**Autonomous cart platform, 1.2 t**

**Who needs it**
- Warehouses and small factories that push heavy wheeled cages by hand. They buy through dealers, who install and repair with ordinary hand tools.

**What it is**
- A driverless platform that goes under a cart, lifts it and carries it away. A touchscreen at one end serves standing staff.

**The carts (fixed)**
- Up to 900 mm long and 1,000 mm wide outside.
- Clear opening between the legs at least 880 mm; underside 482 to 487 mm above the floor.
- Load centre up to 600 mm above the lifting surface, and within 50 mm of the cart's middle.

**Targets**
- Payload 1,200 kg, cart included.
- Cart wheels at least 45 mm clear of the floor, within 10 s.
- At least 1 m/s laden.
- Turns on the spot with a cart in a 1,650 mm aisle.
- Keeps its path within 15 mm and stops within 10 mm.
- Runs 8 hours per charge, moving half the time and laden for half of that.
- 51.2 V battery, to suit dealers' chargers. It charges itself at a dock, or by cable.
- At most 420 kg and 1,750 mm high.
- The screen takes a push of 200 N from any side.

**Surroundings**
- Indoors, 5 to 40 °C, level concrete, often dusty. Sills up to 5 mm are crossed while moving.
- People walk around it: ISO 3691-4 applies.
- With a flat battery, staff must still be able to set the cart down and push the empty platform aside.

**Business**
- 150 a year.
- Middle of the market: cost matters, but a stopped robot costs the customer more than a good part does.

**Design reasoning**

**Between the cart's legs**

The cart fixes the body. An opening of 880 mm and a path error of 15 mm suggest a width of 800 mm: over the screw heads it comes to 804, which leaves 38 mm a side. The cart's underside is at 482 at the lowest, so everything that goes under it must stay lower. The deck is at 452 and the lowered table's rubber pads at 472, 10 mm under the cart. A stroke of 70 brings the pads to 542, so even the highest cart rises 55 mm.

The screen can't go under a cart, so it stands at the front and the robot reverses in. Two posts behind the mast carry sensors that find the cart. Their faces are 408 mm ahead of the table's middle, so a 900 mm cart sits 42 mm aft. With the permitted 50 mm, the load can be 92 mm aft. I design for 100.

**Grip that grows with the load**

Robot and load weigh about 1,570 kg. I hold every controlled start and stop to 0.5 m/s², because the load stands high. Starting takes 1,570 × 0.5 = 785 N, plus about 310 N of rolling resistance at 2 %.

Turning on the spot suggests two driven wheels in the middle and casters at the ends. On a rigid frame, a dip would lift the driven wheels. The usual cure is to press them down with springs. At a friction of 0.3, though, 1.1 kN of thrust needs 3.7 kN on the tyres, which is the whole weight of the empty robot. Such springs would lift it off its casters.

So the load itself presses the tyres down. Each side has a lengthwise rocker with a driven wheel and a rear caster; a transverse beam carries the front casters. The frame stands on three pivots. The rocker pins are 200 mm behind the axle and 290 ahead of the trailing caster's contact. The rockers take 410/610 of the weight and the tyres 290/490 of that: 40 %. In a forward stop some of it moves to the front, leaving about 5.7 kN, so the stop needs a friction of 785/5,700 = 0.14 with the load centred. In a bend, with the load off centre, it needs up to 0.31. That is more than the 0.3 I count on, so the robot must take bends more slowly and stop more gently in them.

The front casters would lift in a stop astern at (1,200 × 0.10 + 300 × 0.20) × 9.81 / (1,200 × 1.04 + 300 × 0.20) = 1.35 m/s², well above 0.5. If the power fails, the spring brakes can reach 2 × 4 × 25 / 0.09 / 1,570 = 1.4 m/s², so the front casters may then lift for a moment; astern the speed is only 0.3 m/s. That can raise the centre of gravity by 0.3² / (2 × 9.81) = 5 mm, and tipping over the pins takes 8.

Each wheel needs 1,095 × 0.09 / 2 = 49 N m. A 750 W servo of 2.4 N m through a 25:1 planetary gives 2.4 × 25 × 0.92 = 55 N m, and 3,000 rpm becomes 1.13 m/s. The wheel sits over the reducer's nose, so its load of about 4 kN acts only 22.5 mm outside the middle of the output bearings. Seven M6 screws hold it by friction: 7 × 9,000 × 0.15 × 0.025 = 236 N m, against 150 at peak. A diamond pin only sets its angle.

With the load at the brief's limits one rocker carries 6.9 kN. Its weakest section is 45 by 15 mm, just before the caster: 2.8 kN × 100 mm over 5,060 mm³ is 55 MPa. A caster swivelled sideways twists the arm as well and brings it to about 80, under a quarter of S355's yield. The caster pad's weld begins right there, though, and its fatigue has still to be worked out. The beam is 25 thick, because the casters' trail twists it.

**Seventy millimetres, straight up**

A scissor lift is the obvious choice. Above the electronics there is room for about 60 mm between its closed pins; with 600 mm arms, a load of 12.4 kN would need a pull of about 123 kN. Standing lower, it would fill the bay that the electronics need.

I use four 25 by 5 ball screws at the corners of a 400 by 600 rectangle, turned together by one roller chain. Separate motors could tilt the table if one failed. The screws need 12,360 × 0.005 / (2π × 0.9) = 10.9 N m; a 400 W servo through 25:1 gives about 26.5 after the chain. At 10 mm/s the stroke takes 7 s. Ball screws run backwards, so the motor's brake holds the load: 0.39 N m reaches it, and it holds 1.5. The worst screw sees 4.7 kN. Four columns in bronze bushes take the side forces, and their feet and end washers are the hard stops.

The carriage is open in the middle, so the electronics tray, 240 wide, stands inside its 296 mm opening when the table is down.

Screws and columns must be parallel, and welding moves everything. The frame is therefore laser-cut S235, welded first; then its eight lift seats are milled in one set-up. The eight under the carriage get the same. Nuts and bushes float 0.5 mm in their holes until they are tightened from above, and shims level the four nuts.

**Seeing all round, under a mast**

Two safety scanners at opposite corners look out through a slot 80 mm high around the body. A stop from top speed takes 1.13² / (2 × 0.5) = 1.3 m, so their field reaches 1.6 m. A straight mast would stand in the slot, so its spine is cranked: the foot is bolted to the main plate behind the light band, and two 40 mm square tubes start above the slot. A push of 200 N on the front of the screen gives 241 N m at the foot and 24 MPa in the two gussets. Against a push from the side, two ties make the tubes a frame, but one gusset is pulled and the other pushed with 241 / 0.14 = 1.7 kN, 72 mm off their middle. With some sideways bending that makes about 40 MPa; S235 yields at 235. Sheet steel only covers the spine.

Contact edges guard the middle of each end and stand further out than the stop buttons, so they touch first.

**Made 150 times a year**

That volume suits laser cutting, bending and turning, and nearly every piece is made so. Outer panels have clinch nuts, because nobody can reach behind them. The camera housing on the mast has a shape that sheet can't follow and is sintered in nylon. The head's shell and bezel are moulded in ABS, which lets the Wi-Fi through. Two moulds are a lot for 150 a year; I accept them for the part that people touch.

Motors, reducers, casters, ball screws, scanners and electrical units are bought.

Motor leads pass down through rubber entries and hang free below the plate, so that the rockers can move. The two long looms run under covers beside the tray, and the screen's leads rise inside the mast.

Assembly goes upwards: frame, lift, rockers and beam, tray, carriage, skirt, fascia, mast spine, deck, table, mast covers and head, and the battery last. For service, the battery comes out once a door and a retainer are unscrewed, a scanner slides out once the kick strip and corner guard are off, and the rear deck lifts off the computer.

**Against the brief**

The model still lacks some things that this list calls for: the low safety scanners, the charging dock and two service tools.

- Payload: to be tested. The sums above cover the lift's drive and the rockers, apart from the fatigue of their welds, but not the beam, frame and carriage, and the ratings of bought bearings must be confirmed with their suppliers.
- Lift: met, 55 mm in 7 s.
- Speed: met, 1.13 m/s.
- Cart fit: met, 38 mm a side and 10 mm above the pads.
- Aisle: met. The cart's far corner sweeps a radius of √(500² + 492²) = 701 mm, so 1,403 mm.
- Path and stopping error: to be tested.
- Sills: the energy is there when rolling; the shock is to be tested. Lifting the front casters 5 mm takes about 25 J, and at 0.5 m/s there are 196 J. From rest with both casters against a sill it needs about 2.5 kN, more than the 1.9 kN of grip at a friction of 0.3, so after a stop there it must back off and take a run-up.
- Running time: about 2.1 kWh of the battery's 2.8, by estimate; to be tested.
- Voltage and charging: met for the 51.2 V battery and the cable socket. The robot has its dock contacts, but the dock must still be designed and tried with them.
- Mass: the budget is 340 kg, and adding up the pieces gives about 373. Both are under 420; to be weighed.
- Height: met, about 1,553 mm.
- Push on the screen: met in the steel; the ABS neck is to be tested.
- Flat battery: a small separate battery frees the brakes, so that the cart can sink and the wheels can turn. The lowering, and the pushing force of about 150 N, are to be tested.
- ISO 3691-4: missed as drawn, and the rest is to be assessed. The corners have no guard below the scanners' plane, and the contact edges cover only the middle 448 mm. The slot starts 285 mm up, so before release low safety scanners must be added that see someone lying on the floor, across the full width and round the corners. The casters crowd the corners at that height, so room for these scanners, and for a slot in the skirt that they can see through, has still to be found.
- Hand-tool service: met, except for two jobs. The ball screws' slotted locknuts need a socket with lugs, to be supplied with spare bearings. New pivot bushes need a press, so spare bushes must come with a screw puller that a spanner works; whether it also draws the old ones out has to be tried.
- Dust, and 5 to 40 °C: to be tested.
- Cost: not costed; the parts list has to be priced.

Slopes are a weakness. At 5 % a laden stop needs a friction of about 0.3 with the load centred, which a dusty floor barely gives, and more with it off centre. Routes must therefore leave slopes out.

design.py (build123d, millimetres) builds the pieces and their assembly, and ends with product, the parts list, where each made piece names the folder of its shop programs. Its other words: bodies: what moves as one, the first standing still; joins: how the copies of a body hold; joints: a tree, each at 0 in the pose drawn; stops: copies that meet at the end of a range; couples: gears, screws, belts and cables; rolls: how it runs on the floor; cables: drawn only; order: each copy with the way it comes from, and how far; show: about six seconds of the product at work; along: threaded on before the wire is fixed; bends: pressed aside as the other moves; carries: the load of its use; yearly: how many are made in a year; spec: the ratings, loads, sizes and flows of such a product; drives: what moves each axis; tools: tool points with their payload. Part 1 of 4:

FILE: design.py
"""Autonomous cart-lifting platform with screen mast, 1.2 t. The mast end (-y) is the front; the table is drawn raised."""
import functools
import math

from build123d import *


# ---- Body outline and skirt
WIDTH, LENGTH, CORNER_R = 800, 1150, 120
CX, CY = WIDTH / 2 - CORNER_R, LENGTH / 2 - CORNER_R  # centre of a corner
TRIM_T, PANEL_T = 1.5, 2
GUARD_R = CORNER_R - TRIM_T
PANEL_R = GUARD_R - TRIM_T
SKIRT_Z, KICK_TOP = 70, 130
KICK_END, GUARD_END, SEAM_Y = 226, 257, 393
GUARD_LAP, PANEL_FLANGE, PANEL_RETURN = 21, 42, 20
CLINCH_D = 5.4  # hole for a self-clinching nut M4
DOOR_W, DOOR_TOP, DOOR_OPENING = 448, 232, 356  # the battery's door at the rear
DOOR_SCREWS = [(x, z) for x in (-200, 200) for z in (110, 205)]
GUARD_SCREWS = [(GUARD_END + 9, z) for z in (141, 210)]
KICK_SCREWS = [(KICK_END + 9, z) for z in (81, 120)]
FLANK_Y, FLANK_SCREWS_Z = SEAM_Y + 10, (100, 141, 210)
EDGE_H, EDGE_D, EDGE_SCREWS_X, EDGE_LEAD_X = 26, 27, (-170, 0, 170), 100  # the edges stand further out than buttons and contacts, and touch first
EDGE_Z = SKIRT_Z + EDGE_H / 2
CONTACT_W, CONTACT_H, CONTACT_Z, INSULATOR_T = 192, 80, 236, 10
BAR_H, BAR_T, BAR_SCREW_X, INSULATOR_SCREW_X = 28, 5, 65, 81
SLEEVE_D, CONTACT_WASHER_D, CONTACT_WASHER_T = 10, 15, 2  # the charge current and the screws' clamp pass through brass, not through the insulator
TERMINAL_PLATE_T, RING_T, RING_L, RING_BARREL_Z = 3, 1.2, 20, 4.2  # an insulating plate keeps washers and ring lugs off the back of the panel
SLEEVE_L = INSULATOR_T - BAR_T + PANEL_T + TERMINAL_PLATE_T
INSULATOR_BORE_D, INSULATOR_BORE_DEPTH = 12, 3
DOCK_SKIN, DOCK_GAP, DOCK_SWITCH_L = 1.5, 0.3, 40  # the dock switch lies in a pocket just behind the contact face, and reaches 10 beyond it
DOCK_POCKETS = [(12.5, INSULATOR_T - DOCK_SKIN), (22, 2.5)]  # diameter and depth, for the switch and for its front nut
DOCK_WINDOW = (80, 60)  # keeps the panel's steel out of the magnet's field
RELEASE_AT = (215, 256)  # the brake release in the rear panel
BAR_OFFSET = (CONTACT_H - BAR_H) / 2
BAR_SCREWS = [(x, CONTACT_Z + z) for z in (-BAR_OFFSET, BAR_OFFSET) for x in (-BAR_SCREW_X, BAR_SCREW_X)]

# ---- Frame
BELLY_Z, PLATE_Z, PLATE_T, WEB_T, FLOOR_T = 35, 215, 10, 8, 5
PLATE_TOP = PLATE_Z + PLATE_T
WEB_X, WEB_END = 152, 560
PIVOT_Y, PIVOT_Z, PIVOT_D, PIVOT_GAP = 200, 100, 30, 146  # nearer the drive wheel than the caster: the tyres carry two fifths of the weight
PIVOT_HOLE = PIVOT_D + 0.2  # a bar through both holes of a pin holds them in line, to within this play, while the frame is welded
LUG_T, RIB_OFFSET = 10, 96  # a rocker's lug spans from the outrigger at the bay wall to the one under the rear ball screw
LUG_W = 2 * RIB_OFFSET + WEB_T + 4
LUG_X = WEB_X + WEB_T + PIVOT_GAP
BRACE_X, BRACE_ARCH_Z, STRUT_Y, STRUT_H = 34, 160, -326, 40
BAY_Y = 108  # front wall of the battery bay
NOTCH_Y = 542  # the plate stays behind the charge terminals and the safety edges' leads
BOSS_D, BOSS_L, SEAT_D, BUSH_L, BUSH_FLANGE_D, BUSH_FLANGE_T = 50, 141, 34, 24, 42, 2
PIN_L, PIN_PLAY, KEEPER_T, KEEPER_BITE = 180, 0.04, 6, 5
PIN_SLOT = WEB_T + PIVOT_GAP + LUG_T
KEEPER_SCREWS = [(x, 26) for x in (-22, 22)]

# ---- Running gear
WHEEL_D, WHEEL_W, HUB_D, TRACK = 180, 70, 140, 660
AXLE_Z = WHEEL_D / 2
CASTER_X, CASTER_Y, CASTER_H, CASTER_D, TRAIL = 280, 450, 135, 100, 40
CASTER_HOLES = [(x, y) for x in (-52.5, 52.5) for y in (-40, 40)]  # caster plate 105 x 80
CASTER_PLATE_T, PAD_W, PAD_L, PAD_T, ARM_T, BLEND_R = 6, 140, 114, 12, 15, 40
BEAM_T, BEAM_TOP, BEAM_WAIST_Z = 25, 187, 150  # thick, because the casters' trail and every sill twist it
TAIL_TOP, TAIL_Y, HORN_TOP, HORN_Y = 192, 400, 191, -20  # where a rocker meets its buffers
BUFFER_H, BEAM_BUFFER_X, ROCK = 12, 290, 3
BEAM_SPRING_X, BEAM_SPRING_D, BEAM_SPRING_FREE = 205, 80, 30  # each stands on the beam squeezed 2; they resist and damp the frame's roll
ARM_X = CASTER_X - ARM_T / 2  # the face that the reducer bolts to
FRONT_WALL_Y = -CASTER_Y + PIVOT_GAP / 2
NOSE_D, NOSE_L, REDUCER_PCD, REDUCER_FLANGE_T, REDUCER_L, WHEEL_RATIO = 90, 68, 110, 10, 70, 25
OUTPUT_D, OUTPUT_PCD, PILOT_D, REGISTER_DEPTH = 63, 50, 31.5, 4  # flange ISO 9409-1-50-7-M6; the hub centres on its 63 h8 outside
HUB_IN = TRACK / 2 - WHEEL_W / 2 - ARM_X
HUB_WEB_T, HUB_BORE = 10, 120
DOWEL_D, DOWEL_HEAD_L, DOWEL_LAND, DOWEL_FLANK = 6, 6, 1, 30  # the head of a diamond pin, captive between hub and flange
DOWEL_SHANK_D, DOWEL_SHANK_L = 4, 8  # pressed into the hub up to the head's shoulder, with the web on an anvil
DOWEL_PRESS, DOWEL_PLAY = 0.02, 0.01  # the shank is p6 and the head g6; the holes in hub and flange are H7
DRIVE_MOTOR = dict(square=80, pilot=70, pcd=90, screw=6, shaft=19, length=105)  # servo frame 80
LIFT_MOTOR = dict(square=60, pilot=50, pcd=70, screw=5, shaft=14, length=75)  # servo frame 60
MOTOR_FLANGE_T, BRAKE_L, ENCODER_L, SHAFT_L = 10, 35, 25, 30
BATTERY = (300, 420, 168)
BATTERY_PLUG, SOCKET_L, RETAINER_T, RETAINER_SCREW_X = (-122, 165), 20, 3, 100
SOCKET_SCREWS = [(BATTERY_PLUG[0], BATTERY_PLUG[1] + z) for z in (-35, 35)]
BATTERY_POLES, POLE_D, POLE_DEPTH = [(BATTERY_PLUG[0] - 11.5, BATTERY_PLUG[1] + z) for z in (-8, 8)], 6, 12
GUIDE_PIN_AT, GUIDE_PIN_D, GUIDE_PIN_L = (-122, 90), 16, 34  # steers the pack before its plug arrives
BATTERY_HANDLE, HANDLE_Z, BREAKER_X, BREAKER = (140, 42), 170, 108, (36, 45)  # on the pack's rear face

# ---- Lift
STROKE, LEAD, LIFT_RATIO = 70, 5, 25
TABLE_W, TABLE_L, TABLE_TOP, TABLE_T, TABLE_R = 484, 764, 527, 8, 8
APRON_H, APRON_T = 85, 3
MAT_W, MAT_L, MAT_T, MAT_X = 170, 680, 15, 150
SCREW_X, SCREW_Y, COLUMN_Y = 200, 300, 230
CARRIAGE_Z, CARRIAGE_T, CARRIAGE_W, CARRIAGE_L = 384, 12, 472, 690
CARRIAGE_TOP = CARRIAGE_Z + CARRIAGE_T
SEAT_DEPTH = 2  # after welding, the eight seats on the frame are faced in one set-up, and so are the eight under the carriage
SEAT_Z, CARRIAGE_SEAT_Z = PLATE_TOP - SEAT_DEPTH, CARRIAGE_Z + SEAT_DEPTH
HOUSING_SEAT_D, CARRIAGE_SEAT_D, FLOAT = 100, 66, 0.5  # nuts and bushes find their place in the carriage before they are tightened
RIB_T, RIB_X, RIB_Y, RIB_END, RIB_TOE, RIB_H = 6, 153, 264, 337, 220, TABLE_TOP - TABLE_T - CARRIAGE_TOP
TABLE_POST_D = 25
HOUSING_D, HOUSING_H, HOUSING_FLANGE_D, HOUSING_FLANGE_T, HOUSING_PCD, SPIGOT_D, SPIGOT_L = 54, 38, 96, 10, 80, 54, 5
NUT_ROOM_D, SHOULDER_T = 42, 3  # takes the locknut's socket
JOURNAL_D, BEARING_D, BEARING_W, BEARING_Z, SHOULDER_D = 17, 40, 17.5, 15, 34  # bearing 3203
CLIP_GROOVE_D, CLIP_GROOVE_W = 42.5, 1.85  # circlip DIN 472 40
SPACER_RING_D, SPACER_RING_L = 23, 7.5  # passes the table's load from the sprocket's hub to the inner ring, and holds the hub 2 above the housing
SPROCKET_Z = SEAT_Z + BEARING_Z + BEARING_W + SPACER_RING_L
SPROCKET_HUB_D, SPROCKET_L, TEETH, TOOTH_W = 45, 28, 15, 7.2  # stock sprocket 08B-1 with a plain hub on one side
TOOTH_Z = SPROCKET_L - TOOTH_W / 2
PITCH, ROLLER_D, CHAIN_W, LINKS = 12.7, 8.5, 17, 188  # chain 08B-1
PITCH_R = PITCH / 2 / math.sin(math.pi / TEETH)
CHAIN_Z, IDLER_W = SPROCKET_Z + TOOTH_Z, 18
IDLER_SPACER_L = CHAIN_Z - IDLER_W / 2 - PLATE_TOP
CHAIN_GUIDE_L, CHAIN_GUIDE_W, CHAIN_GUIDE_T, CHAIN_GUIDE_RAMP, CHAIN_GUIDE_Z = 200, 36, 8, 30, 270  # keeps the long spans from sagging
CHAIN_GUIDE_SCREWS = [(x, -8) for x in (-80, 80)]
GEARMOTOR_Y = -SCREW_Y + ((LINKS - 2 * TEETH) * PITCH - 4 * (SCREW_X + SCREW_Y) + 4 * PITCH_R) / 2  # closes the chain on whole links
GEARBOX_W, GEARBOX_PCD, GEARBOX_BOSS_D, GEARBOX_AXIS_Z = 80, 80, 60, 140
BALL_SCREW_D, BALL_SCREW_TOP, NUT_D, NUT_PCD, NUT_FLANGE_T = 25, 432, 40, 51, 10  # nut 2505, DIN 69051
SHIM_T = 0.5  # a tooth of the chain moves a nut 0.33; a shim chosen from 0.3 to 0.6 brings it level with the others
COLUMN_D, COLUMN_FOOT_D, COLUMN_SPIGOT_D, COLUMN_SPIGOT_L = 25, 35, 34, 5
GUIDE_D, GUIDE_L, GUIDE_FLANGE_D, GUIDE_FLANGE_T, GUIDE_PCD = 36, 48, 60, 8, 48
GUIDE_BORE, GREASE_D, GREASE_W, GREASE_Z = 25.1, 28, 5, 13
COLUMN_FOOT_L = CARRIAGE_SEAT_Z - GUIDE_FLANGE_T - STROKE - SEAT_Z
COLUMN_L = COLUMN_FOOT_L + STROKE + GUIDE_L
STOP_WASHER_T = 6
LIMIT_X, LIMIT_Y, LIMIT_T = 85, RIB_Y - 35, 3
LIMIT_Z = [CARRIAGE_Z - STROKE + 1, CARRIAGE_TOP - 1]  # the carriage's edge trips them 1 before each stop

# ---- Light slot, fascia and deck
SPACER_L, SHELF_T, CEILING_Z, DECK_Z, DECK_T = 55, 3, 365, 446, 6
SHELF_Z = PLATE_TOP + SPACER_L + PANEL_T
SHELF_TOP, DECK_TOP = SHELF_Z + SHELF_T, DECK_Z + DECK_T
FASCIA_H = DECK_Z - CEILING_Z - 0.5  # the deck stands on the pillars, and settles on the fascia if trodden on
RIM_H = 14  # the polished trim round the deck's edge
WIPER_W, WIPER_T = 16, 3  # seals the gap round the table
CHARGE_AT, CHARGE_CAP_D, CHARGE_D, CHARGE_L = (250, 475), 48, 32, 40  # the two dark caps on the rear deck cover sockets: on the left for a cable charger, on the right for service
PILLAR_AF, STUD_L = 14, 8
LONG_PILLAR_L, DECK_PILLAR_L = CEILING_Z - PLATE_TOP, DECK_Z - CEILING_Z - PANEL_T
SPACER_X, SPACERS_Y, SPACER_Y, SPACERS_X = 372, (-300, 0, 300), 547, (-170, 170)
BAND_X, BAND_Y, BAND_R, BAND_T, BAND_CUT = 325, 497, 60, 3, 47
TAB_W, TABS_X, TABS_Y = 20, range(-210, 211, 140), range(-350, 351, 140)
CARRIER_SETBACK, CARRIER_T, CARRIER_H, CARRIER_FOOT, STRIP_Z = 27, 1.5, 70, 22, 325
SIDE_STRIP_L, END_STRIP_L = 760, 400
LIDAR_X, LIDAR_Y, LIDAR_TOP, LIDAR_MOUNT_T = 336, -508, 335, 8
LIDAR_SCREWS, LIDAR_MOUNT_SCREWS = [(-20, 0), (20, 0)], [(-20, 48), (20, 48)]
BUTTON_Z, BUTTON_X, FLANK_SENSOR_Z, PANEL_HOLE = 421, 62, 390, 22.3
NOTCH_W, NOTCH_TOP_W, NOTCH_TOP = 140, 104, 393
CAMERA_W, CAMERA_H, CAMERA_D, CAMERA_SCREW_X = 100, 18, 20, 22.5
LOW_CAMERA_Y, LOW_CAMERA_Z = -550, 383
POST_X, POST_Y, POST_W, POST_H, POST_T, POST_FOOT_X, POST_FOOT_L = 361, -440, 48, 140, 6, 246, 44
POST_SLOT_PITCH, POST_SLOT_Z = 12, 108
POST_SCREWS, POST_LEAD = [(x, POST_Y + 30) for x in (262, 322, 351)], (POST_X + POST_SLOT_PITCH, POST_Y + 28)
BUSHING_D = 7  # lines the hole for a sensor's lead
POST_SENSOR_Z, POST_SENSOR_PITCH = DECK_TOP + POST_SLOT_Z + 4, 20

# ---- Mast and head
MAST_W, MAST_D, MAST_R, MAST_T, MAST_FRONT, MAST_TOP = 272, 68, 22, 1.5, -546, 1262
MAST_BACK = MAST_FRONT + MAST_D
COLLAR_T, COLLAR_W, COLLAR_L, LAMP_Z = 1.5, 452, 104, 497
COVE_W, COVE_H, COVE_LIP, MAST_GAP = 8, 16, 1.5, 0.4  # the blend at the mast's foot
TUBE, TUBE_T, TUBE_X, TUBE_Z, GUSSET_T, TIE_T, TIES_Z = 40, 4, 94, 378, 8, 5, (700, 1000)
TUBE_Y = MAST_BACK - MAST_T - TUBE / 2
TIE_Y = TUBE_Y - 9
FOOT_Y, FOOT_W, FOOT_L, FOOT_T = -427, 250, 70, 10
FOOT_SCREWS = [(x, FOOT_Y + y) for x in (-105, 105) for y in (-18, 18)]
COVER_SCREWS_Z, CAP_T, CAP_L, NECK_PLATE_T, CAP_SCREWS = (500, 745, 990, 1235), 6, 58, 5, [(0, -29), (0, 8)]
NECK_SCREWS = [(side * TUBE_X, TUBE_Y + y) for side in (1, -1) for _, y in CAP_SCREWS]
MODULE_W, MODULE_Z, MODULE_TOP, MODULE_R, MODULE_LIP, MODULE_T, MODULE_WALL = 166, 1049, 1311, 20, 3, 2, 3
MODULE_BACK, MODULE_LUG_T, MODULE_SCREWS = MAST_FRONT + MAST_T + 0.7, 7, [(x, MODULE_Z - 3) for x in (-40, 40)]
LENS_Z, HOOD_W, HOOD_TOP, HOOD_TIP, HOOD_Z = 1157, 144, 1120, (-565, 1087), 1056
HEAD_W, HEAD_H, HEAD_T, HEAD_R, HEAD_WALL, DRAFT = 376, 250, 30, 30, 3, 1.5
HEAD_CENTRE, HEAD_TILT = (0, -540, 1440), 22
SCREEN_W, SCREEN_H, SCREEN_RIM, SCREEN_T, SCREEN_BOSS = 272, 170, 8, 14, 10
SCREEN_SCREWS = [(x, y) for x in (-151, 151) for y in (-60, 60)]
SCREEN_EAR_HOLE = 4  # its play round the M3 screws takes up the scatter of the bezel's shrinkage
HEAD_SCREWS = [(x, y) for x in (-177, 177) for y in (-88, 88)]
# Sections of the neck, fanning from the mast into the back of the head: front (y, z), back (y, z), width, corner radius, side wall as a share of the wall
NECK = [((MAST_FRONT, MAST_TOP), (MAST_BACK, MAST_TOP), MAST_W, MAST_R, 1), ((-546.5, 1275), (-476.5, 1330), 278, 23, 1), ((-548, 1290), (-474.5, 1420), 290, 25, 1.1),
        ((-551, 1306), (-473, 1485), 314, 27, 1.25), ((-563, 1337), (-471, 1545), 344, 30, 1.2)]

# ---- Electrics
TRAY_W, TRAY_FRONT, TRAY_BACK, TRAY_T, MOUNT_H = 240, -168, 230, 3, 10
TRAY_TOP = PLATE_TOP + MOUNT_H + TRAY_T
TRAY_MOUNTS = [(x, y) for x in (-105, 105) for y in (-100, 133)]
SERVO_X, SERVO_Y, SERVO_L, SERVO_H, SERVO_SCREW_Y = (76, 0, -76), -92, 120, 92, 68  # left wheel, right wheel, lift
RAIL_L, RAILS_Y, RAIL_SCREW_X = TRAY_W, (63, 203), 90  # rail EN 60715, 35 x 7.5; 50 of wiring room lies before each row
# Rail units: rail, x, width, height. The converters have 8 of air on each side
UNITS = {"Main terminals": (0, -102, 32, 80), "Charge relay": (0, -67.5, 36, 88), "Charge breaker": (0, -40, 18, 88),
         "Contactor-1": (0, -8, 45, 88), "Contactor-2": (0, 37.5, 45, 88), "Precharge relay": (0, 69.5, 18, 88),
         "Distribution block": (0, 99, 40, 72), "Converter fuses": (1, -94, 35, 70), "Converter 24 V": (1, -48, 40, 108), "Converter 12 V": (1, 0, 40, 108), "Router": (1, 44, 32, 96),
         "Safety controller": (1, 84, 45, 112)}
UNIT_L, UNIT_NOSE = 90, 18
ENTRY_W, ENTRY_L, ENTRY_WAYS = 52, 16, (-18, -6, 6, 18)  # the leads from below come up through these, and nothing else does
ENTRIES = [*((x + 6, -182) for x in SERVO_X), (-90, -5)]  # of the three motors, and of the battery
LOOM_X, LOOM_PITCH, LOOM_Z = 134, 7, PLATE_TOP + 6
LOOM_COVER_X, LOOM_COVER_TOP, LOOM_COVER_L, LOOM_COVER_T, LOOM_FOOT_L = 149.5, 267.5, 684, 1.5, 400
LOOM_COVER_SCREWS = [(168, y) for y in (-170, 0, 170)]
RESISTOR_AT, RESISTOR, RESISTOR_SCREWS = (-262, -398), (135, 60, 30), [(-75, 0), (75, 0)]
RELEASE_BATTERY_AT, RELEASE_BATTERY, RELEASE_BATTERY_SCREWS = (-305, 355), (96, 100, 48), [(0, -57), (0, 57)]
BRAKE_RELAY_AT, BRAKE_RELAY, BRAKE_RELAY_SCREWS = (84, -235), (46, 50, 42), [(-29, 0), (29, 0)]
COMPUTER_AT, COMPUTER = (95, 450), (150, 110, 50)
COMPUTER_SCREWS = [(x, y) for x in (-82, 82) for y in (-45, 5)]
BOARD_AT, BOARD_W, BOARD_L, BOARD_T, STANDOFF_L = (-95, 428), 120, 80, 1.6, 10  # behind the table's edge, out of its drip
BOARD_HOLES = [(x, y) for x in (-55, 55) for y in (-35, 35)]
SOCKETS = {"supply": (-40, -32), "can": (-25, -32), "lamp": (22, -32),
           "flank 1": (38, 32), "flank 2": (-38, 32), "post 1": (20, 32), "post 2": (-20, 32), "light": (0, 32)}
SPEAKER_AT, SPEAKER_SCREW_X = (-30, 527), 35
SADDLES, SADDLE_W, MAST_SADDLE_W, REAR_SADDLE_AT = [(x, y) for x in (-LOOM_X, LOOM_X) for y in (-352, 352)], 24, 96, (0, 293)
SADDLE_SCREWS, MAST_SADDLE_SCREWS = ([(side * (width / 2 + 7), 0) for side in (-1, 1)] for width in (SADDLE_W, MAST_SADDLE_W))

CLEAR = {3: 3.4, 4: 4.5, 5: 5.5, 6: 6.6, 8: 9, 10: 11, 12: 13.5}
SINK = {5: 11.2, 6: 13.44, 8: 17.92}  # heads of ISO 10642
UP, DOWN, FRONT, BACK, LEFT, RIGHT = (0, 0, 1), (0, 0, -1), (0, -1, 0), (0, 1, 0), (1, 0, 0), (-1, 0, 0)
STANDING = (Align.CENTER, Align.CENTER, Align.MIN)


def quad(x, y):
    return [(x, -y), (x, y), (-x, y), (-x, -y)]


def paired(spots):
    return [(side * x, y) for side in (1, -1) for x, y in spots]


def ring(pcd, count, start=0):
    return [(pcd / 2 * math.cos(a), pcd / 2 * math.sin(a)) for a in (math.radians(start + 360 * k / count) for k in range(count))]


def placed(places, spots):
    """Where the spots of a piece fall in plan, for each of its places."""
    return [tuple((place * Pos(*spot)).position)[:2] for place in places for spot in spots]


def level(z):
    return Plane.XY.offset(z)


def across(y):
    return Plane.XZ.offset(-y)


def lengthwise(x):
    return Plane.YZ.offset(x)


def on(plane, spots, flip=False):
    """Places for fasteners whose heads bear on the plane."""
    return [Location(plane) * Pos(*spot) * Rot(180 * flip, 0, 0) for spot in spots]


def each(outer, inner):
    return [a * b for a in outer for b in inner]


# ---- Places that repeat
ENDS = [Location(), Rot(0, 0, 180)]
AXLES = [Location(Plane((side * ARM_X, 0, AXLE_Z), x_dir=(0, side, 0), z_dir=(side, 0, 0))) for side in (1, -1)]
PIVOTS = [*(Location(Plane((side * WEB_X, PIVOT_Y, PIVOT_Z), x_dir=(0, side, 0), z_dir=(side, 0, 0))) for side in (1, -1)), Location(across(FRONT_WALL_Y + WEB_T)) * Pos(0, PIVOT_Z)]
CASTERS = [(CASTER_X, CASTER_Y), (-CASTER_X, CASTER_Y), (CASTER_X, -CASTER_Y), (-CASTER_X, -CASTER_Y)]
BUFFERS = paired([(CASTER_X, TAIL_Y), (CASTER_X, HORN_Y), (BEAM_BUFFER_X, -CASTER_Y)])
BEAM_SPRINGS = paired([(BEAM_SPRING_X, -CASTER_Y)])
SCREWS, COLUMNS, TABLE_POSTS = quad(SCREW_X, SCREW_Y), quad(SCREW_X, COLUMN_Y), quad(120, SCREW_Y)
HOUSINGS, HOUSING_HOLES = on(level(SEAT_Z), SCREWS), ring(HOUSING_PCD, 4, 45)
GUIDES = [Location((x, y, CARRIAGE_SEAT_Z), (0, 0, 0 if x > 0 else 180)) for x, y in COLUMNS]
NUTS = on(level(CARRIAGE_SEAT_Z - SHIM_T), SCREWS)
NUT_HOLES = [spot for k, spot in enumerate(ring(NUT_PCD, 8)) if k % 4 != 2]  # flange form B
IDLERS = [(side * 2 * PITCH_R, -SCREW_Y) for side in (-1, 1)]
OUTRIGGERS_Y = (PIVOT_Y - RIB_OFFSET, PIVOT_Y + RIB_OFFSET, -SCREW_Y)  # two carry a pivot lug; one lies under each ball screw
CHAIN_GUIDES = [Rot(0, 0, turn) * Pos(0, half + PITCH_R - 8, CHAIN_GUIDE_Z) for turn, half in ((-90, SCREW_X), (0, SCREW_Y), (90, SCREW_X))]
LIFT_AXIS = Location(across(GEARMOTOR_Y + GEARBOX_W / 2)) * Pos(0, GEARBOX_AXIS_Z) * Rot(0, 0, 90)
MOTORS = [axle * Pos(0, 0, -REDUCER_L) for axle in AXLES]
SPACERS = paired([(SPACER_X, y) for y in SPACERS_Y]) + [(x, side * SPACER_Y) for side in (-1, 1) for x in SPACERS_X]
PILLARS = quad(275, 50) + quad(230, 440)
LIDARS = [end * Location((LIDAR_X, LIDAR_Y, PLATE_TOP), (0, 0, 45)) for end in ENDS]
BAFFLES = [end * Location((BAND_X - BAND_CUT / 2 - 4, -BAND_Y + BAND_CUT / 2 + 4, SHELF_TOP), (0, 0, 45)) for end in ENDS]
END_CARRIERS = [end * Pos(0, -BAND_Y + CARRIER_SETBACK, SHELF_TOP) for end in ENDS]
SIDE_CARRIERS = [end * Location((BAND_X - CARRIER_SETBACK, 0, SHELF_TOP), (0, 0, 90)) for end in ENDS]
HEAD = Plane(HEAD_CENTRE, x_dir=LEFT, z_dir=(0, -math.cos(math.radians(HEAD_TILT)), math.sin(math.radians(HEAD_TILT))))
HOOD_ROOT = (MAST_FRONT - MODULE_T, HOOD_Z)
HOOD = Plane((0, (HOOD_TIP[0] + HOOD_ROOT[0]) / 2, (HOOD_TIP[1] + HOOD_Z) / 2), x_dir=LEFT, z_dir=(0, HOOD_Z - HOOD_TIP[1], HOOD_TIP[0] - HOOD_ROOT[0]))
FLANGE_SPOTS = ring(OUTPUT_PCD, 8, 90)  # the dowel, then seven screws
CAMERA_SCREWS = paired([(CAMERA_SCREW_X, 0)])
CAMERA_FOOT_SCREWS = paired([(25, LOW_CAMERA_Y + 17)])
LIMIT_SCREWS = [(LIMIT_X + x, LIMIT_Y + 22) for x in (-11, 11)]
RETAINER_Y = BAY_Y + BATTERY[1]
BREAKER_PLACE = on(across(RETAINER_Y), [(BREAKER_X, HANDLE_Z)], True)[0]
RETAINER_SCREWS, BATTERY_SCREWS = paired([(RETAINER_SCREW_X, RETAINER_Y + 20)]), paired([(RETAINER_SCREW_X, BELLY_Z + 80)])
SERVO_SCREWS = [(x, SERVO_Y + side * SERVO_SCREW_Y) for x in SERVO_X for side in (-1, 1)]
RAIL_SCREWS = paired([(RAIL_SCREW_X, y) for y in RAILS_Y])
SPEAKER_SCREWS = paired([(SPEAKER_SCREW_X, 0)])
SADDLE_HOLES = placed(on(Plane.XY, SADDLES), SADDLE_SCREWS) + placed([Pos(*REAR_SADDLE_AT)], MAST_SADDLE_SCREWS)

# The chain's way round its sprockets: centre, angle where it runs on, angle of wrap
WRAPS = [*((centre, 90 * k - 90, 90) for k, centre in enumerate(SCREWS)), (IDLERS[0], 270, 90), ((0, GEARMOTOR_Y), 180, -180), (IDLERS[1], 180, 90)]


def rim(centre, angle, radius=PITCH_R):
    return Vector(*centre) + Vector(radius, 0).rotate(Axis.Z, angle)


def lay_chain():
    """The centres of the rollers, and for each sprocket the angle of a tooth gap that holds one."""
    rollers, gaps, ahead = [], [], 0
    for (centre, start, wrap), (next_centre, next_start, _) in zip(WRAPS, WRAPS[1:] + WRAPS[:1]):
        step = math.copysign(360 / TEETH, wrap)
        gaps.append(start + ahead * step)
        while ahead < wrap / step:
            rollers.append(rim(centre, start + ahead * step))
            ahead += 1
        ahead -= wrap / step
        leave = rim(centre, start + wrap)
        span = rim(next_centre, next_start) - leave
        while ahead < span.length / PITCH:
            rollers.append(leave + span.normalized() * ahead * PITCH)
            ahead += 1
        ahead -= span.length / PITCH
    return rollers[:LINKS], gaps


ROLLERS, GAPS = lay_chain()
SPROCKETS = [Location((*centre, SPROCKET_Z), (0, 0, gap)) for (centre, _, _), gap in zip(WRAPS, GAPS)]
BEARINGS = each(SPROCKETS[:4], [Pos(0, 0, -SPACER_RING_L)])


# ---- Features that many pieces use
def drill(plane, spots, d, depth=None):
    """Holes square to the plane: right through, or to that depth."""
    with Locations(*on(plane, spots)):
        Hole(d / 2, depth or 2 * LENGTH)


def countersink(plane, spots, size):
    with Locations(*on(plane, spots)):
        CounterSinkHole(CLEAR[size] / 2, SINK[size] / 2, counter_sink_angle=90)


def round_bar(d, z0, z1, mode=Mode.ADD):
    with Locations((0, 0, z0)):
        Cylinder(d / 2, z1 - z0, align=STANDING, mode=mode)


def window(x0, x1, y0, y1, r):
    with Locations(((x0 + x1) / 2, (y0 + y1) / 2)):
        RectangleRounded(abs(x1 - x0), abs(y1 - y0), r, mode=Mode.SUBTRACT)


def outline(r):
    RectangleRounded(2 * (CX + r), 2 * (CY + r), r)


def folded(points, t, outer_r, plane=Plane.XY):
    """The section of a sheet whose outer face runs through the points, turning left by right angles."""
    outer = [Vector(p) for p in points]
    sides = [(b - a).normalized().rotate(Axis.Z, 90) * t for a, b in zip(outer, outer[1:])]
    inner = [p + u + v for p, u, v in zip(outer, [Vector(), *sides], [*sides, Vector()])]
    with BuildSketch(plane) as section:
        with BuildLine():
            FilletPolyline(*outer, radius=outer_r)
            FilletPolyline(*inner, radius=outer_r - t)
            Line(outer[0], inner[0])
            Line(outer[-1], inner[-1])
        make_face()
    return section.sketch


def turned(profile):
    """The half section (radius, z) of a round piece."""
    with BuildSketch(Plane.XZ) as section:
        Polygon(*profile, align=None)
    return section.sketch


# ---- Frame: laser-cut plates, MAG welded
def make_main_plate():
    """Shut over wheels and casters, it is the floor of the bay for lift and electrics."""
    with BuildPart() as p:
        with BuildSketch(level(PLATE_Z)):
            outline(PANEL_R - 7)
            window(-125, 125, -NOTCH_Y, -LENGTH, 10)
            window(-EDGE_LEAD_X - 12, -EDGE_LEAD_X + 12, NOTCH_Y, LENGTH, 10)
            with Locations(*ENTRIES):
                RectangleRounded(ENTRY_W, ENTRY_L, 4, mode=Mode.SUBTRACT)
            with Locations(*IDLERS):
                SlotCenterToCenter(16, CLEAR[12], rotation=90, mode=Mode.SUBTRACT)  # tensions the chain
        extrude(amount=PLATE_T)
        top = level(PLATE_TOP)
        drill(top, SCREWS, HOUSING_SEAT_D, SEAT_DEPTH)
        drill(top, SCREWS, SPIGOT_D)
        drill(top, COLUMNS, COLUMN_SPIGOT_D, SEAT_DEPTH)
        drill(top, COLUMNS, CLEAR[12])
        drill(top, [(0, GEARMOTOR_Y)], GEARBOX_BOSS_D + 0.3)
        drill(top, placed([Pos(0, GEARMOTOR_Y)], ring(GEARBOX_PCD, 4, 45)), CLEAR[6])
        drill(top, FOOT_SCREWS, 10)
        drill(top, placed(HOUSINGS, HOUSING_HOLES) + PILLARS + BEAM_SPRINGS, 8)
        drill(top, BUFFERS, 6)
        drill(top, SPACERS + TRAY_MOUNTS + placed(ENDS[1:], LIMIT_SCREWS) + placed(LIDARS, LIDAR_MOUNT_SCREWS) + placed(CHAIN_GUIDES, CHAIN_GUIDE_SCREWS), 5)
        for at, screws in ((COMPUTER_AT, COMPUTER_SCREWS), (SPEAKER_AT, SPEAKER_SCREWS), (RESISTOR_AT, RESISTOR_SCREWS), (RELEASE_BATTERY_AT, RELEASE_BATTERY_SCREWS),
                           (BRAKE_RELAY_AT, BRAKE_RELAY_SCREWS)):
            drill(top, placed([Pos(*at)], screws), 4)
        drill(top, SADDLE_HOLES + placed(ENDS, LOOM_COVER_SCREWS), 4)
        drill(top, placed([Pos(*BOARD_AT)], BOARD_HOLES), 3)
    return p.part


WEB_HOLES = [(y, 100) for y in (-90, 325)]  # locate the web in the welding jig and on the mill


def make_web():
    with BuildPart() as p:
        with BuildSketch(Plane.YZ):
            Polygon((FRONT_WALL_Y + WEB_T, BELLY_Z), (WEB_END, BELLY_Z), (WEB_END, PLATE_Z), (FRONT_WALL_Y + WEB_T, PLATE_Z), align=None)
            window(-62, 62, 0, 155, 25)  # the wheel motor rocks in here
            for y0, y1 in ((-260, -120), (350, 510)):
                window(y0, y1, 75, 170, 25)
        extrude(amount=WEB_T / 2, both=True)
        drill(Plane.YZ, [(PIVOT_Y, PIVOT_Z)], PIVOT_HOLE)
        drill(Plane.YZ, WEB_HOLES, CLEAR[10])
    return p.part


WALL_HOLES = paired([(55, PIVOT_Z)])


def make_front_wall():
    with BuildPart() as p:
        with BuildSketch(across(FRONT_WALL_Y + WEB_T)):
            with Locations((0, BELLY_Z)):
                Rectangle(2 * (WEB_X + WEB_T), PLATE_Z - BELLY_Z, align=(Align.CENTER, Align.MIN))
            for side in (1, -1):
                window(side * 75, side * 125, 70, 180, 15)
        extrude(amount=WEB_T)
        drill(Plane.XZ, [(0, PIVOT_Z)], PIVOT_HOLE)
        drill(Plane.XZ, WALL_HOLES, CLEAR[10])
    return p.part


def make_bay_wall():
    with BuildPart() as p:
        with BuildSketch(across(BAY_Y)):
            with Locations((0, BELLY_Z)):
                Rectangle(2 * WEB_X, PLATE_Z - BELLY_Z, align=(Align.CENTER, Align.MIN))
            window(BATTERY_PLUG[0] - 21, BATTERY_PLUG[0] + 21, BATTERY_PLUG[1] - 27, BATTERY_PLUG[1] + 27, 6)
            window(-60, 110, 75, 175, 25)
        extrude(amount=WEB_T)
        drill(Plane.XZ, SOCKET_SCREWS, 5)
        drill(Plane.XZ, [GUIDE_PIN_AT], 8)
    return p.part


def make_battery_floor():
    with BuildPart() as p:
        with BuildSketch(level(BELLY_Z)):
            with Locations((0, BAY_Y)):
                Rectangle(2 * WEB_X, WEB_END - BAY_Y, align=(Align.CENTER, Align.MIN))
            window(-95, 95, OUTRIGGERS_Y[1] + 30, WEB_END - 60, 25)  # it is whole between the outriggers, whose feet it ties together
        extrude(amount=FLOOR_T)
        drill(Plane.XY, RETAINER_SCREWS, 5)
    return p.part


def make_outrigger():
    root = WEB_X + WEB_T
    with BuildPart() as p:
        with BuildSketch(Plane.XZ):
            Polygon((root, BELLY_Z), (root + 15, BELLY_Z), (ARM_X - 18, 168), (LUG_X, 168), (LUG_X, PLATE_Z), (root, PLATE_Z), align=None)
        extrude(amount=WEB_T / 2, both=True)
    return p.part


def make_web_strut():
    """Ties the feet of the outriggers under the front ball screws."""
    with BuildPart() as p:
        with Locations((0, STRUT_Y, BELLY_Z)):
            Box(2 * WEB_X, WEB_T, STRUT_H, align=STANDING)
    return p.part


def make_lug_brace():
    """Arches over the beam, and takes its thrust from the front lug into the front wall."""
    wall, lug, foot = FRONT_WALL_Y, FRONT_WALL_Y - PIVOT_GAP, PIVOT_Z - 10
    with BuildPart() as p:
        with BuildSketch(Plane.YZ) as s:
            Polygon((lug, PLATE_Z), (lug, foot), (lug + 12, foot), (-CASTER_Y - 25, BRACE_ARCH_Z), (-CASTER_Y + 25, BRACE_ARCH_Z), (wall - 12, foot), (wall, foot), (wall, PLATE_Z), align=None)
            fillet(s.vertices().group_by(Axis.Y)[1], 15)
        extrude(amount=WEB_T / 2, both=True)
    return p.part


LUG_HOLES = paired([(16, 80)])


def make_pivot_lug():
    top = PLATE_Z - PIVOT_Z
    with BuildPart() as p:
        with BuildSketch() as s:
            Polygon((-36, -36), (36, -36), (LUG_W / 2, 65), (LUG_W / 2, top), (-LUG_W / 2, top), (-LUG_W / 2, 65), align=None)
            fillet(s.vertices().group_by(Axis.Y)[0], 25)
        extrude(amount=LUG_T)
        drill(Plane.XY, [(0, 0)], PIVOT_HOLE)
        drill(Plane.XY, KEEPER_SCREWS, 8)
        drill(Plane.XY, LUG_HOLES, CLEAR[10])
    return p.part


# ---- Suspension: two rockers and a beam carry the frame on three pins
ARM_HOLES = [(100, 105), (280, 105)]


def make_rocker_arm():
    under, end, hub_r, rib = CASTER_H + PAD_T, CASTER_Y + 48, REDUCER_PCD / 2 + 13, OUTRIGGERS_Y[1]
    throat, neck = (CASTER_Y - PAD_L / 2 - 18, under), (rib + 16, AXLE_Z + hub_r)
    with BuildPart() as p:
        with BuildSketch(Plane.YZ) as s:
            Polygon((0, AXLE_Z - hub_r), (rib - 16, 60), throat, (end, under), (end, TAIL_TOP), (rib + 54, TAIL_TOP), neck, (45, AXLE_Z + hub_r),
                    (HORN_Y + 20, HORN_TOP), (HORN_Y - 20, HORN_TOP), (-hub_r + 6, AXLE_Z + 20), align=None)
            fillet([s.vertices().sort_by_distance(corner)[0] for corner in (throat, neck)], BLEND_R)
            with Locations((0, AXLE_Z)):
                Circle(hub_r)
        extrude(amount=ARM_T / 2, both=True)
        drill(Plane.YZ, [(0, AXLE_Z)], NOSE_D)
        drill(Plane.YZ, placed([Pos(0, AXLE_Z)], ring(REDUCER_PCD, 6)), 8)
        drill(Plane.YZ, [(PIVOT_Y, PIVOT_Z)], BOSS_D + 0.3)
        drill(Plane.YZ, ARM_HOLES, CLEAR[10])
    return p.part


def make_end_beam():
    """Its underside blends into the pads' level before their welds begin."""
    under, end = CASTER_H + PAD_T, CASTER_X + 60
    throat, waist = (CASTER_X - PAD_W / 2 - 16, under), (60, BEAM_WAIST_Z)
    half = [(40, 55), throat, (end, under), (end, BEAM_TOP), (130, BEAM_TOP), waist]
    with BuildPart() as p:
        with BuildSketch(Plane.XZ) as s:
            Polygon(*half, *((-x, z) for x, z in reversed(half)), align=None)
            fillet([s.vertices().sort_by_distance(corner)[0] for corner in paired([throat, waist])], BLEND_R)
        extrude(amount=BEAM_T / 2, both=True)
        drill(Plane.XZ, [(0, PIVOT_Z)], BOSS_D + 0.3)
    return p.part


def make_caster_pad():
    with BuildPart() as p:
        with BuildSketch():
            RectangleRounded(PAD_W, PAD_L, 10)
        extrude(amount=PAD_T)
        drill(Plane.XY, CASTER_HOLES, 10)
    return p.part


def make_pivot_boss():
    with BuildPart() as p:
        round_bar(BOSS_D, 0, BOSS_L)
        round_bar(SEAT_D, 0, BOSS_L, Mode.SUBTRACT)
        chamfer(p.edges().filter_by(GeomType.CIRCLE), 0.8)
    return p.part


def make_pivot_pin():
    with BuildPart() as p:
        round_bar(PIVOT_D - PIN_PLAY, 0, PIN_L)  # 30 f7
        chamfer(p.edges().filter_by(GeomType.CIRCLE), 1)
        with Locations((0, PIVOT_D / 2 - KEEPER_BITE, PIN_SLOT - 0.2)):
            Box(PIVOT_D, PIVOT_D, KEEPER_T + 0.4, align=(Align.CENTER, Align.MIN, Align.MIN), mode=Mode.SUBTRACT)
    return p.part


def make_keeper():
    with BuildPart() as p:
        with BuildSketch():
            with Locations((0, PIVOT_D / 2 - KEEPER_BITE + 0.1)):
                RectangleRounded(72, 30, 3, align=(Align.CENTER, Align.MIN))
        extrude(amount=KEEPER_T)
        drill(Plane.XY, KEEPER_SCREWS, CLEAR[8])
    return p.part


def make_wheel_hub():
    web, r, bore, pilot, register = NOSE_L - HUB_IN, HUB_D / 2, HUB_BORE / 2, PILOT_D / 2, OUTPUT_D / 2
    floor = web - REGISTER_DEPTH
    with BuildPart() as p:
        revolve(turned([(pilot + 0.5, web), (register, web), (register, floor + 0.5), (register + 0.5, floor), (bore, floor), (bore, 1), (bore + 1, 0), (r, 0), (r, WHEEL_W),
                        (bore + 1, WHEEL_W), (bore, WHEEL_W - 1), (bore, web + HUB_WEB_T), (pilot, web + HUB_WEB_T), (pilot, web + 0.5)]), Axis.Z)
        drill(Plane.XY, FLANGE_SPOTS[:1], DOWEL_SHANK_D)
        drill(Plane.XY, FLANGE_SPOTS[1:], CLEAR[6])
    return p.part


def make_tyre():
    with BuildPart() as p:
        round_bar(WHEEL_D, 0, WHEEL_W)
        fillet(p.edges().filter_by(GeomType.CIRCLE), 6)
        round_bar(HUB_D, 0, WHEEL_W, Mode.SUBTRACT)
    return p.part


def make_battery_retainer():
    z = BELLY_Z + FLOOR_T
    with BuildPart() as p:
        extrude(folded([(RETAINER_Y, z + 95), (RETAINER_Y, z), (WEB_END, z)], RETAINER_T, 2 * RETAINER_T, Plane.YZ), amount=RETAINER_SCREW_X + 25, both=True)
        drill(level(z), RETAINER_SCREWS, CLEAR[5], 5)
        drill(across(RETAINER_Y), BATTERY_SCREWS, CLEAR[6], 5)
    return p.part


# ---- Lift
def make_screw_housing():
    seat, groove, top, spigot, room = BEARING_D / 2, BEARING_Z + BEARING_W, HOUSING_H, SPIGOT_D / 2 - 0.06, NUT_ROOM_D / 2
    with BuildPart() as p:
        revolve(turned([(room, -SPIGOT_L), (spigot - 0.8, -SPIGOT_L), (spigot, 0.8 - SPIGOT_L), (spigot, 0), (HOUSING_FLANGE_D / 2, 0),
                        (HOUSING_FLANGE_D / 2, HOUSING_FLANGE_T), (HOUSING_D / 2, HOUSING_FLANGE_T), (HOUSING_D / 2, top), (seat + 0.8, top), (seat, top - 0.8),
                        (seat, groove + CLIP_GROOVE_W), (CLIP_GROOVE_D / 2, groove + CLIP_GROOVE_W), (CLIP_GROOVE_D / 2, groove), (seat, groove), (seat, BEARING_Z),
                        (SHOULDER_D / 2, BEARING_Z), (SHOULDER_D / 2, BEARING_Z - SHOULDER_T), (room, BEARING_Z - SHOULDER_T)]), Axis.Z)
        drill(Plane.XY, HOUSING_HOLES, CLEAR[8])
    return p.part


def make_spacer_ring():
    with BuildPart() as p:
        round_bar(SPACER_RING_D, 0, SPACER_RING_L)
        round_bar(JOURNAL_D + 0.1, 0, SPACER_RING_L, Mode.SUBTRACT)
        chamfer(p.edges().filter_by(GeomType.CIRCLE), 0.3)
    return p.part


def make_chain_guide():
    """The chain's pins slide on it, and run up its ramped ends."""
    run = CHAIN_GUIDE_T / 2 / math.tan(math.radians(CHAIN_GUIDE_RAMP))
    half = [(CHAIN_GUIDE_L / 2 + run, 0), (CHAIN_GUIDE_L / 2 - run, CHAIN_GUIDE_T)]
    with BuildPart() as p:
        with BuildSketch(Plane.XZ):
            Polygon(*half, *((-x, z) for x, z in reversed(half)), align=None)
        extrude(amount=CHAIN_GUIDE_W / 2, both=True)
        drill(Plane.XY, CHAIN_GUIDE_SCREWS, CLEAR[5])
    return p.part


def make_idler_spacer():
    with BuildPart() as p:
        revolve(turned([(6.25, 0), (15, 0), (15, IDLER_SPACER_L - 8), (10, IDLER_SPACER_L - 3), (10, IDLER_SPACER_L), (6.25, IDLER_SPACER_L)]), Axis.Z)
    return p.part


def make_guide_column():
    r, foot, spigot = COLUMN_D / 2 - 0.02, COLUMN_FOOT_D / 2, COLUMN_SPIGOT_D / 2 - 0.1
    with BuildPart() as p:
        revolve(turned([(0, 0), (spigot - 0.5, 0), (spigot, 0.5), (spigot, COLUMN_SPIGOT_L), (foot, COLUMN_SPIGOT_L), (foot, COLUMN_FOOT_L), (r, COLUMN_FOOT_L),
                        (r, COLUMN_L - 1), (r - 1, COLUMN_L), (0, COLUMN_L)]), Axis.Z)
        drill(Plane.XY, [(0, 0)], 12, 25)
        drill(level(COLUMN_L), [(0, 0)], 8, 17)
    return p.part


def make_guide_bush():
    """Its groove is packed with grease; the column is greased again from above whenever the table top is off."""
    bore, body, top = GUIDE_BORE / 2, GUIDE_D / 2, GUIDE_L - GUIDE_FLANGE_T
    with BuildPart() as p:
        revolve(turned([(bore + 0.5, -GUIDE_FLANGE_T), (GUIDE_FLANGE_D / 2, -GUIDE_FLANGE_T), (GUIDE_FLANGE_D / 2, 0), (body, 0), (body, top - 0.8), (body - 0.8, top),
                        (bore + 0.5, top), (bore, top - 0.5), (bore, 0.5 - GUIDE_FLANGE_T)]), Axis.Z)
        round_bar(GREASE_D, GREASE_Z, GREASE_Z + GREASE_W, Mode.SUBTRACT)
        drill(Plane.XY, ring(GUIDE_PCD, 3), 5)
    return p.part


def nut_flange(bore):
    with BuildSketch() as s:
        Circle(NUT_PCD / 2 + 5.5)
        Rectangle(2 * NUT_PCD, NUT_D + 8, mode=Mode.INTERSECT)
        Circle(bore / 2, mode=Mode.SUBTRACT)
    return s.sketch

def make_nut_shim():
    with BuildPart() as p:
        extrude(nut_flange(NUT_D + FLOAT), amount=SHIM_T, dir=UP)
        drill(Plane.XY, NUT_HOLES, CLEAR[6])
    return p.part


def make_stop_washer():
    with BuildPart() as p:
        round_bar(34, 0, STOP_WASHER_T)
        drill(Plane.XY, [(0, 0)], CLEAR[8])
    return p.part


CARRIAGE_HOLES = quad(60, SCREW_Y)  # hold the carriage down while its seats are faced


def make_carriage_plate():
    with BuildPart() as p:
        with BuildSketch(level(CARRIAGE_Z)):
            RectangleRounded(CARRIAGE_W, CARRIAGE_L, 25)
            RectangleRounded(2 * RIB_X - 10, 2 * RIB_Y - 10, 10, mode=Mode.SUBTRACT)
            for side in (1, -1):
                window(side * (RIB_X + 20), side * CARRIAGE_W, -170, 170, 25)
        extrude(amount=CARRIAGE_T)
        drill(level(CARRIAGE_Z), SCREWS + COLUMNS, CARRIAGE_SEAT_D, SEAT_DEPTH)
        drill(Plane.XY, SCREWS, NUT_D + FLOAT)
        drill(Plane.XY, placed(NUTS, NUT_HOLES) + CARRIAGE_HOLES, CLEAR[6])
        drill(Plane.XY, COLUMNS, GUIDE_D + FLOAT)
        drill(Plane.XY, placed(GUIDES, ring(GUIDE_PCD, 3)), CLEAR[5])
    return p.part


def rib(length, bays, foot):
    """Stands on a foot at each end, beside the ball nuts."""
    with BuildPart() as p:
        with BuildSketch(Plane.XZ):
            Rectangle(length, RIB_H, align=(Align.CENTER, Align.MIN))
            window(foot - length / 2, length / 2 - foot, -8, 8, 6)
            with Locations((0, RIB_H / 2)), GridLocations(length / bays - 8, 0, bays, 1):
                SlotOverall(length / bays - 50, RIB_H - 60, mode=Mode.SUBTRACT)
        extrude(amount=RIB_T / 2, both=True)
    return p.part


def make_long_rib():
    return rib(2 * RIB_END, 4, 110)


def make_cross_rib():
    return rib(2 * RIB_X, 2, 35)


def make_end_rib():
    """With the gussets it holds each ball nut on three sides, so that the nut doesn't tilt under load."""
    half = [(RIB_TOE, 0), (RIB_TOE, 15), (RIB_X + RIB_T, RIB_H)]
    with BuildPart() as p:
        with BuildSketch(Plane.XZ):
            Polygon(*half, *((-x, z) for x, z in reversed(half)), align=None)
            with Locations((0, RIB_H / 2)):
                SlotOverall(200, RIB_H - 60, mode=Mode.SUBTRACT)
        extrude(amount=RIB_T / 2, both=True)
    return p.part


def make_nut_gusset():
    with BuildPart() as p:
        with BuildSketch(Plane.XZ):
            Polygon((RIB_X + RIB_T, 0), (RIB_TOE, 0), (RIB_TOE, 15), (RIB_X + RIB_T + 10, 90), (RIB_X + RIB_T, 90), align=None)
        extrude(amount=RIB_T / 2, both=True)
    return p.part


def make_table_post():
    with BuildPart() as p:
        round_bar(TABLE_POST_D, 0, RIB_H)
        drill(level(RIB_H), [(0, 0)], 8, 21)
    return p.part


def make_table_plate():
    with BuildPart() as p:
        with BuildSketch(level(TABLE_TOP - TABLE_T)):
            RectangleRounded(TABLE_W, TABLE_L, TABLE_R)
        extrude(amount=TABLE_T)
        countersink(level(TABLE_TOP), TABLE_POSTS, 8)
    return p.part


def make_apron():
    x, y = TABLE_W / 2, TABLE_L / 2
    with BuildPart() as p:
        extrude(folded([(-x, -0.25), (-x, -y), (x, -y), (x, -0.25)], APRON_T, TABLE_R, level(TABLE_TOP - TABLE_T)), amount=APRON_H, dir=DOWN)
    return p.part


def make_mat():
    with BuildPart() as p:
        with BuildSketch():
            RectangleRounded(MAT_W, MAT_L, 8)
        extrude(amount=MAT_T)
        drill(Plane.XY, [(x - MAT_X, y) for x, y in TABLE_POSTS[:2]], 20)
    return p.part


def make_limit_bracket():
    with BuildPart() as p:
        extrude(folded([(LIMIT_Y, LIMIT_Z[1] + 18), (LIMIT_Y, PLATE_TOP), (LIMIT_Y + 34, PLATE_TOP)], LIMIT_T, 2 * LIMIT_T, lengthwise(LIMIT_X)), amount=20, both=True)
        drill(level(PLATE_TOP), LIMIT_SCREWS, CLEAR[5], 5)
        with BuildSketch(across(LIMIT_Y)):
            with Locations(*[(LIMIT_X, z) for z in LIMIT_Z]):
                SlotCenterToCenter(8, 12.5, rotation=90)  # sets the trip point
        extrude(amount=-LIMIT_T, mode=Mode.SUBTRACT)
    return p.part


# ---- Skirt
def skirt_wall(face, half_length, spacers, stiffened=True):
    """A panel whose face stands at y = -face, with a flange at its top that lies on the spacers and a return along its foot."""
    section = [(PANEL_FLANGE - face, SHELF_Z), (-face, SHELF_Z), (-face, SKIRT_Z)] + [(PANEL_RETURN - face, SKIRT_Z)] * stiffened
    with BuildPart() as p:
        extrude(folded(section, PANEL_T, 2 * PANEL_T, Plane.YZ), amount=half_length, both=True)
        drill(level(SHELF_Z), spacers, CLEAR[5], 3)
    return p.part


FACE_Y = -CY - PANEL_R
FRONT_NUTS = paired([*GUARD_SCREWS, *KICK_SCREWS, (INSULATOR_SCREW_X, CONTACT_Z)])
REAR_NUTS = paired(GUARD_SCREWS + KICK_SCREWS) + DOOR_SCREWS
SIDE_NUTS = paired([(FLANK_Y, z) for z in FLANK_SCREWS_Z])


def end_wall(stiffened):
    return skirt_wall(-FACE_Y, GUARD_END + GUARD_LAP, [(x, -SPACER_Y) for x in SPACERS_X], stiffened)


def edge_holes(face):
    """For the safety edge's screws and lead."""
    drill(face, [(x, EDGE_Z) for x in EDGE_SCREWS_X], CLEAR[4], 3)
    drill(face, [(EDGE_LEAD_X, EDGE_Z)], 9, 3)


def make_front_panel():
    with BuildPart() as p:
        add(end_wall(True))
        drill(across(FACE_Y), FRONT_NUTS, CLINCH_D, 3)
        drill(across(FACE_Y), BAR_SCREWS, SLEEVE_D + 10, 3)  # clear of the sleeves
        with BuildSketch(across(FACE_Y)):
            with Locations((0, CONTACT_Z)):
                RectangleRounded(*DOCK_WINDOW, 10)
        extrude(amount=-PANEL_T, mode=Mode.SUBTRACT)
        edge_holes(across(FACE_Y))
    return p.part


def make_rear_panel():
    with BuildPart() as p:
        add(end_wall(False))
        drill(across(FACE_Y), REAR_NUTS, CLINCH_D, 3)
        drill(across(FACE_Y), [RELEASE_AT], PANEL_HOLE, 3)
        with BuildSketch(across(FACE_Y)):
            with Locations((0, PLATE_Z)):
                RectangleRounded(DOOR_OPENING, PLATE_Z, 5, align=(Align.CENTER, Align.MAX))
        extrude(amount=-PANEL_T, mode=Mode.SUBTRACT)
    return p.part


def make_battery_door():
    with BuildPart() as p:
        with BuildSketch(across(FACE_Y)):
            with Locations((0, SKIRT_Z)):
                RectangleRounded(DOOR_W, DOOR_TOP - SKIRT_Z, 4, align=(Align.CENTER, Align.MIN))
            with Locations((0, 165)), GridLocations(16, 0, 9, 1):
                SlotOverall(60, 6, rotation=90, mode=Mode.SUBTRACT)  # vents
            with Locations((-BREAKER_X, HANDLE_Z)):
                RectangleRounded(*(size + 6 for size in BREAKER), 4, mode=Mode.SUBTRACT)  # the breaker is worked from outside
        extrude(amount=PANEL_T)
        drill(across(FACE_Y), DOOR_SCREWS, CLEAR[4], 3)
        edge_holes(across(FACE_Y))
    return p.part


def make_side_panel():
    with BuildPart() as p:
        add(skirt_wall(CX + PANEL_R, SEAM_Y + GUARD_LAP, [(y, -SPACER_X) for y in SPACERS_Y]))
        drill(across(-CX - PANEL_R), SIDE_NUTS, CLINCH_D, 3)
    return p.part


def make_corner_guard():
    x, y = CX + GUARD_R, CY + GUARD_R
    with BuildPart() as p:
        extrude(folded([(KICK_END, -y), (x, -y), (x, -SEAM_Y)], TRIM_T, GUARD_R, level(SKIRT_Z)), amount=SHELF_TOP - SKIRT_Z, dir=UP)
        with Locations((GUARD_END, -y, KICK_TOP)):
            Box(100, 10, SHELF_TOP, align=(Align.MAX, Align.CENTER, Align.MIN), mode=Mode.SUBTRACT)
        drill(across(-y), GUARD_SCREWS + KICK_SCREWS, CLEAR[4], 3)
        drill(lengthwise(x), [(-FLANK_Y, z) for z in FLANK_SCREWS_Z], CLEAR[4], 3)
    return p.part


def make_mirrored_guard():
    with BuildPart() as p:
        add(mirror(make_corner_guard(), Plane.YZ, mode=Mode.PRIVATE))
    return p.part


def flank_band(z):
    """The section of a trim that runs along a flank and round both its corners."""
    x, y = WIDTH / 2, LENGTH / 2
    return folded([(KICK_END, -y), (x, -y), (x, y), (KICK_END, y)], TRIM_T, CORNER_R, level(z))


def make_kick_strip():
    with BuildPart() as p:
        extrude(flank_band(SKIRT_Z), amount=KICK_TOP - SKIRT_Z, dir=UP)
        drill(Plane.XZ, KICK_SCREWS, CLEAR[4])
        drill(Plane.YZ, paired([(FLANK_Y, FLANK_SCREWS_Z[0])]), CLEAR[4])
    return p.part


def make_insulator():
    with BuildPart() as p:
        Box(CONTACT_W, CONTACT_H, INSULATOR_T, align=STANDING)
        with Locations(*[(0, side * BAR_OFFSET, INSULATOR_T - BAR_T) for side in (1, -1)]):
            Box(CONTACT_W, BAR_H, BAR_T, align=STANDING, mode=Mode.SUBTRACT)
        drill(Plane.XY, quad(BAR_SCREW_X, BAR_OFFSET), SLEEVE_D + 0.3)
        drill(Plane.XY, paired([(INSULATOR_SCREW_X, 0)]), CLEAR[4])
        drill(level(INSULATOR_T), paired([(INSULATOR_SCREW_X, 0)]), INSULATOR_BORE_D, INSULATOR_BORE_DEPTH)
        for d, depth in DOCK_POCKETS:
            round_bar(d, 0, depth, Mode.SUBTRACT)
    return p.part


def make_terminal_plate():
    with BuildPart() as p:
        with BuildSketch():
            RectangleRounded(CONTACT_W + 20, CONTACT_H, 5)
        extrude(amount=TERMINAL_PLATE_T)
        drill(Plane.XY, quad(BAR_SCREW_X, BAR_OFFSET) + paired([(INSULATOR_SCREW_X, 0)]), SLEEVE_D + 0.5)  # round the sleeves and the clinch nuts
        drill(Plane.XY, [(0, 0)], 12.3)
    return p.part


def make_contact_bar():
    with BuildPart() as p:
        with BuildSketch():
            RectangleRounded(CONTACT_W, BAR_H, 1.5)
        extrude(amount=BAR_T)
        countersink(level(BAR_T), paired([(BAR_SCREW_X, 0)]), 5)
    return p.part


# ---- Light slot, fascia and deck
def slot_ring(r):
    """The plan that the slot's floor and ceiling share: open for the table and the end bays, slotted for the tabs of diffusers and baffles."""
    with BuildSketch() as s:
        outline(r)
        RectangleRounded(TABLE_W + 26, TABLE_L + 20, 12, mode=Mode.SUBTRACT)
        RectangleRounded(380, 2 * (BAND_Y - CARRIER_SETBACK - 4), 12, mode=Mode.SUBTRACT)
        tabs = [Pos(x, -BAND_Y + BAND_T / 2) for x in TABS_X] + [Location((-BAND_X + BAND_T / 2, y, 0), (0, 0, 90)) for y in TABS_Y]
        with Locations(*each(ENDS, tabs)):
            Rectangle(TAB_W + 2.5, BAND_T + 0.6, mode=Mode.SUBTRACT)  # long, for the hot bend's error and for warmth
        with Locations(*(Pos(0, 0, -SHELF_TOP) * baffle for baffle in BAFFLES)):
            Rectangle(TAB_W + 0.8, BAND_T + 0.6, mode=Mode.SUBTRACT)
    return s.sketch


def carrier_screws(length):
    return paired([(length / 2 - 40, -CARRIER_FOOT + 8)])


CARRIER_SCREWS = placed(END_CARRIERS, carrier_screws(END_STRIP_L)) + placed(SIDE_CARRIERS, carrier_screws(SIDE_STRIP_L))


def make_shelf():
    with BuildPart() as p:
        extrude(level(SHELF_Z) * slot_ring(PANEL_R - 0.2), amount=SHELF_T, dir=UP)
        drill(Plane.XY, SPACERS, CLEAR[5])
        drill(Plane.XY, PILLARS, PILLAR_AF + 4)
        with BuildSketch(level(SHELF_Z)):  # each scanner slides out once its corner guard is off
            with Locations(*(Pos(0, 0, -PLATE_TOP) * lidar * Pos(0, -30) for lidar in LIDARS)):
                SlotCenterToCenter(60, 62, rotation=90)
        extrude(amount=SHELF_T, mode=Mode.SUBTRACT)
        drill(Plane.XY, CARRIER_SCREWS, CLINCH_D)
    return p.part
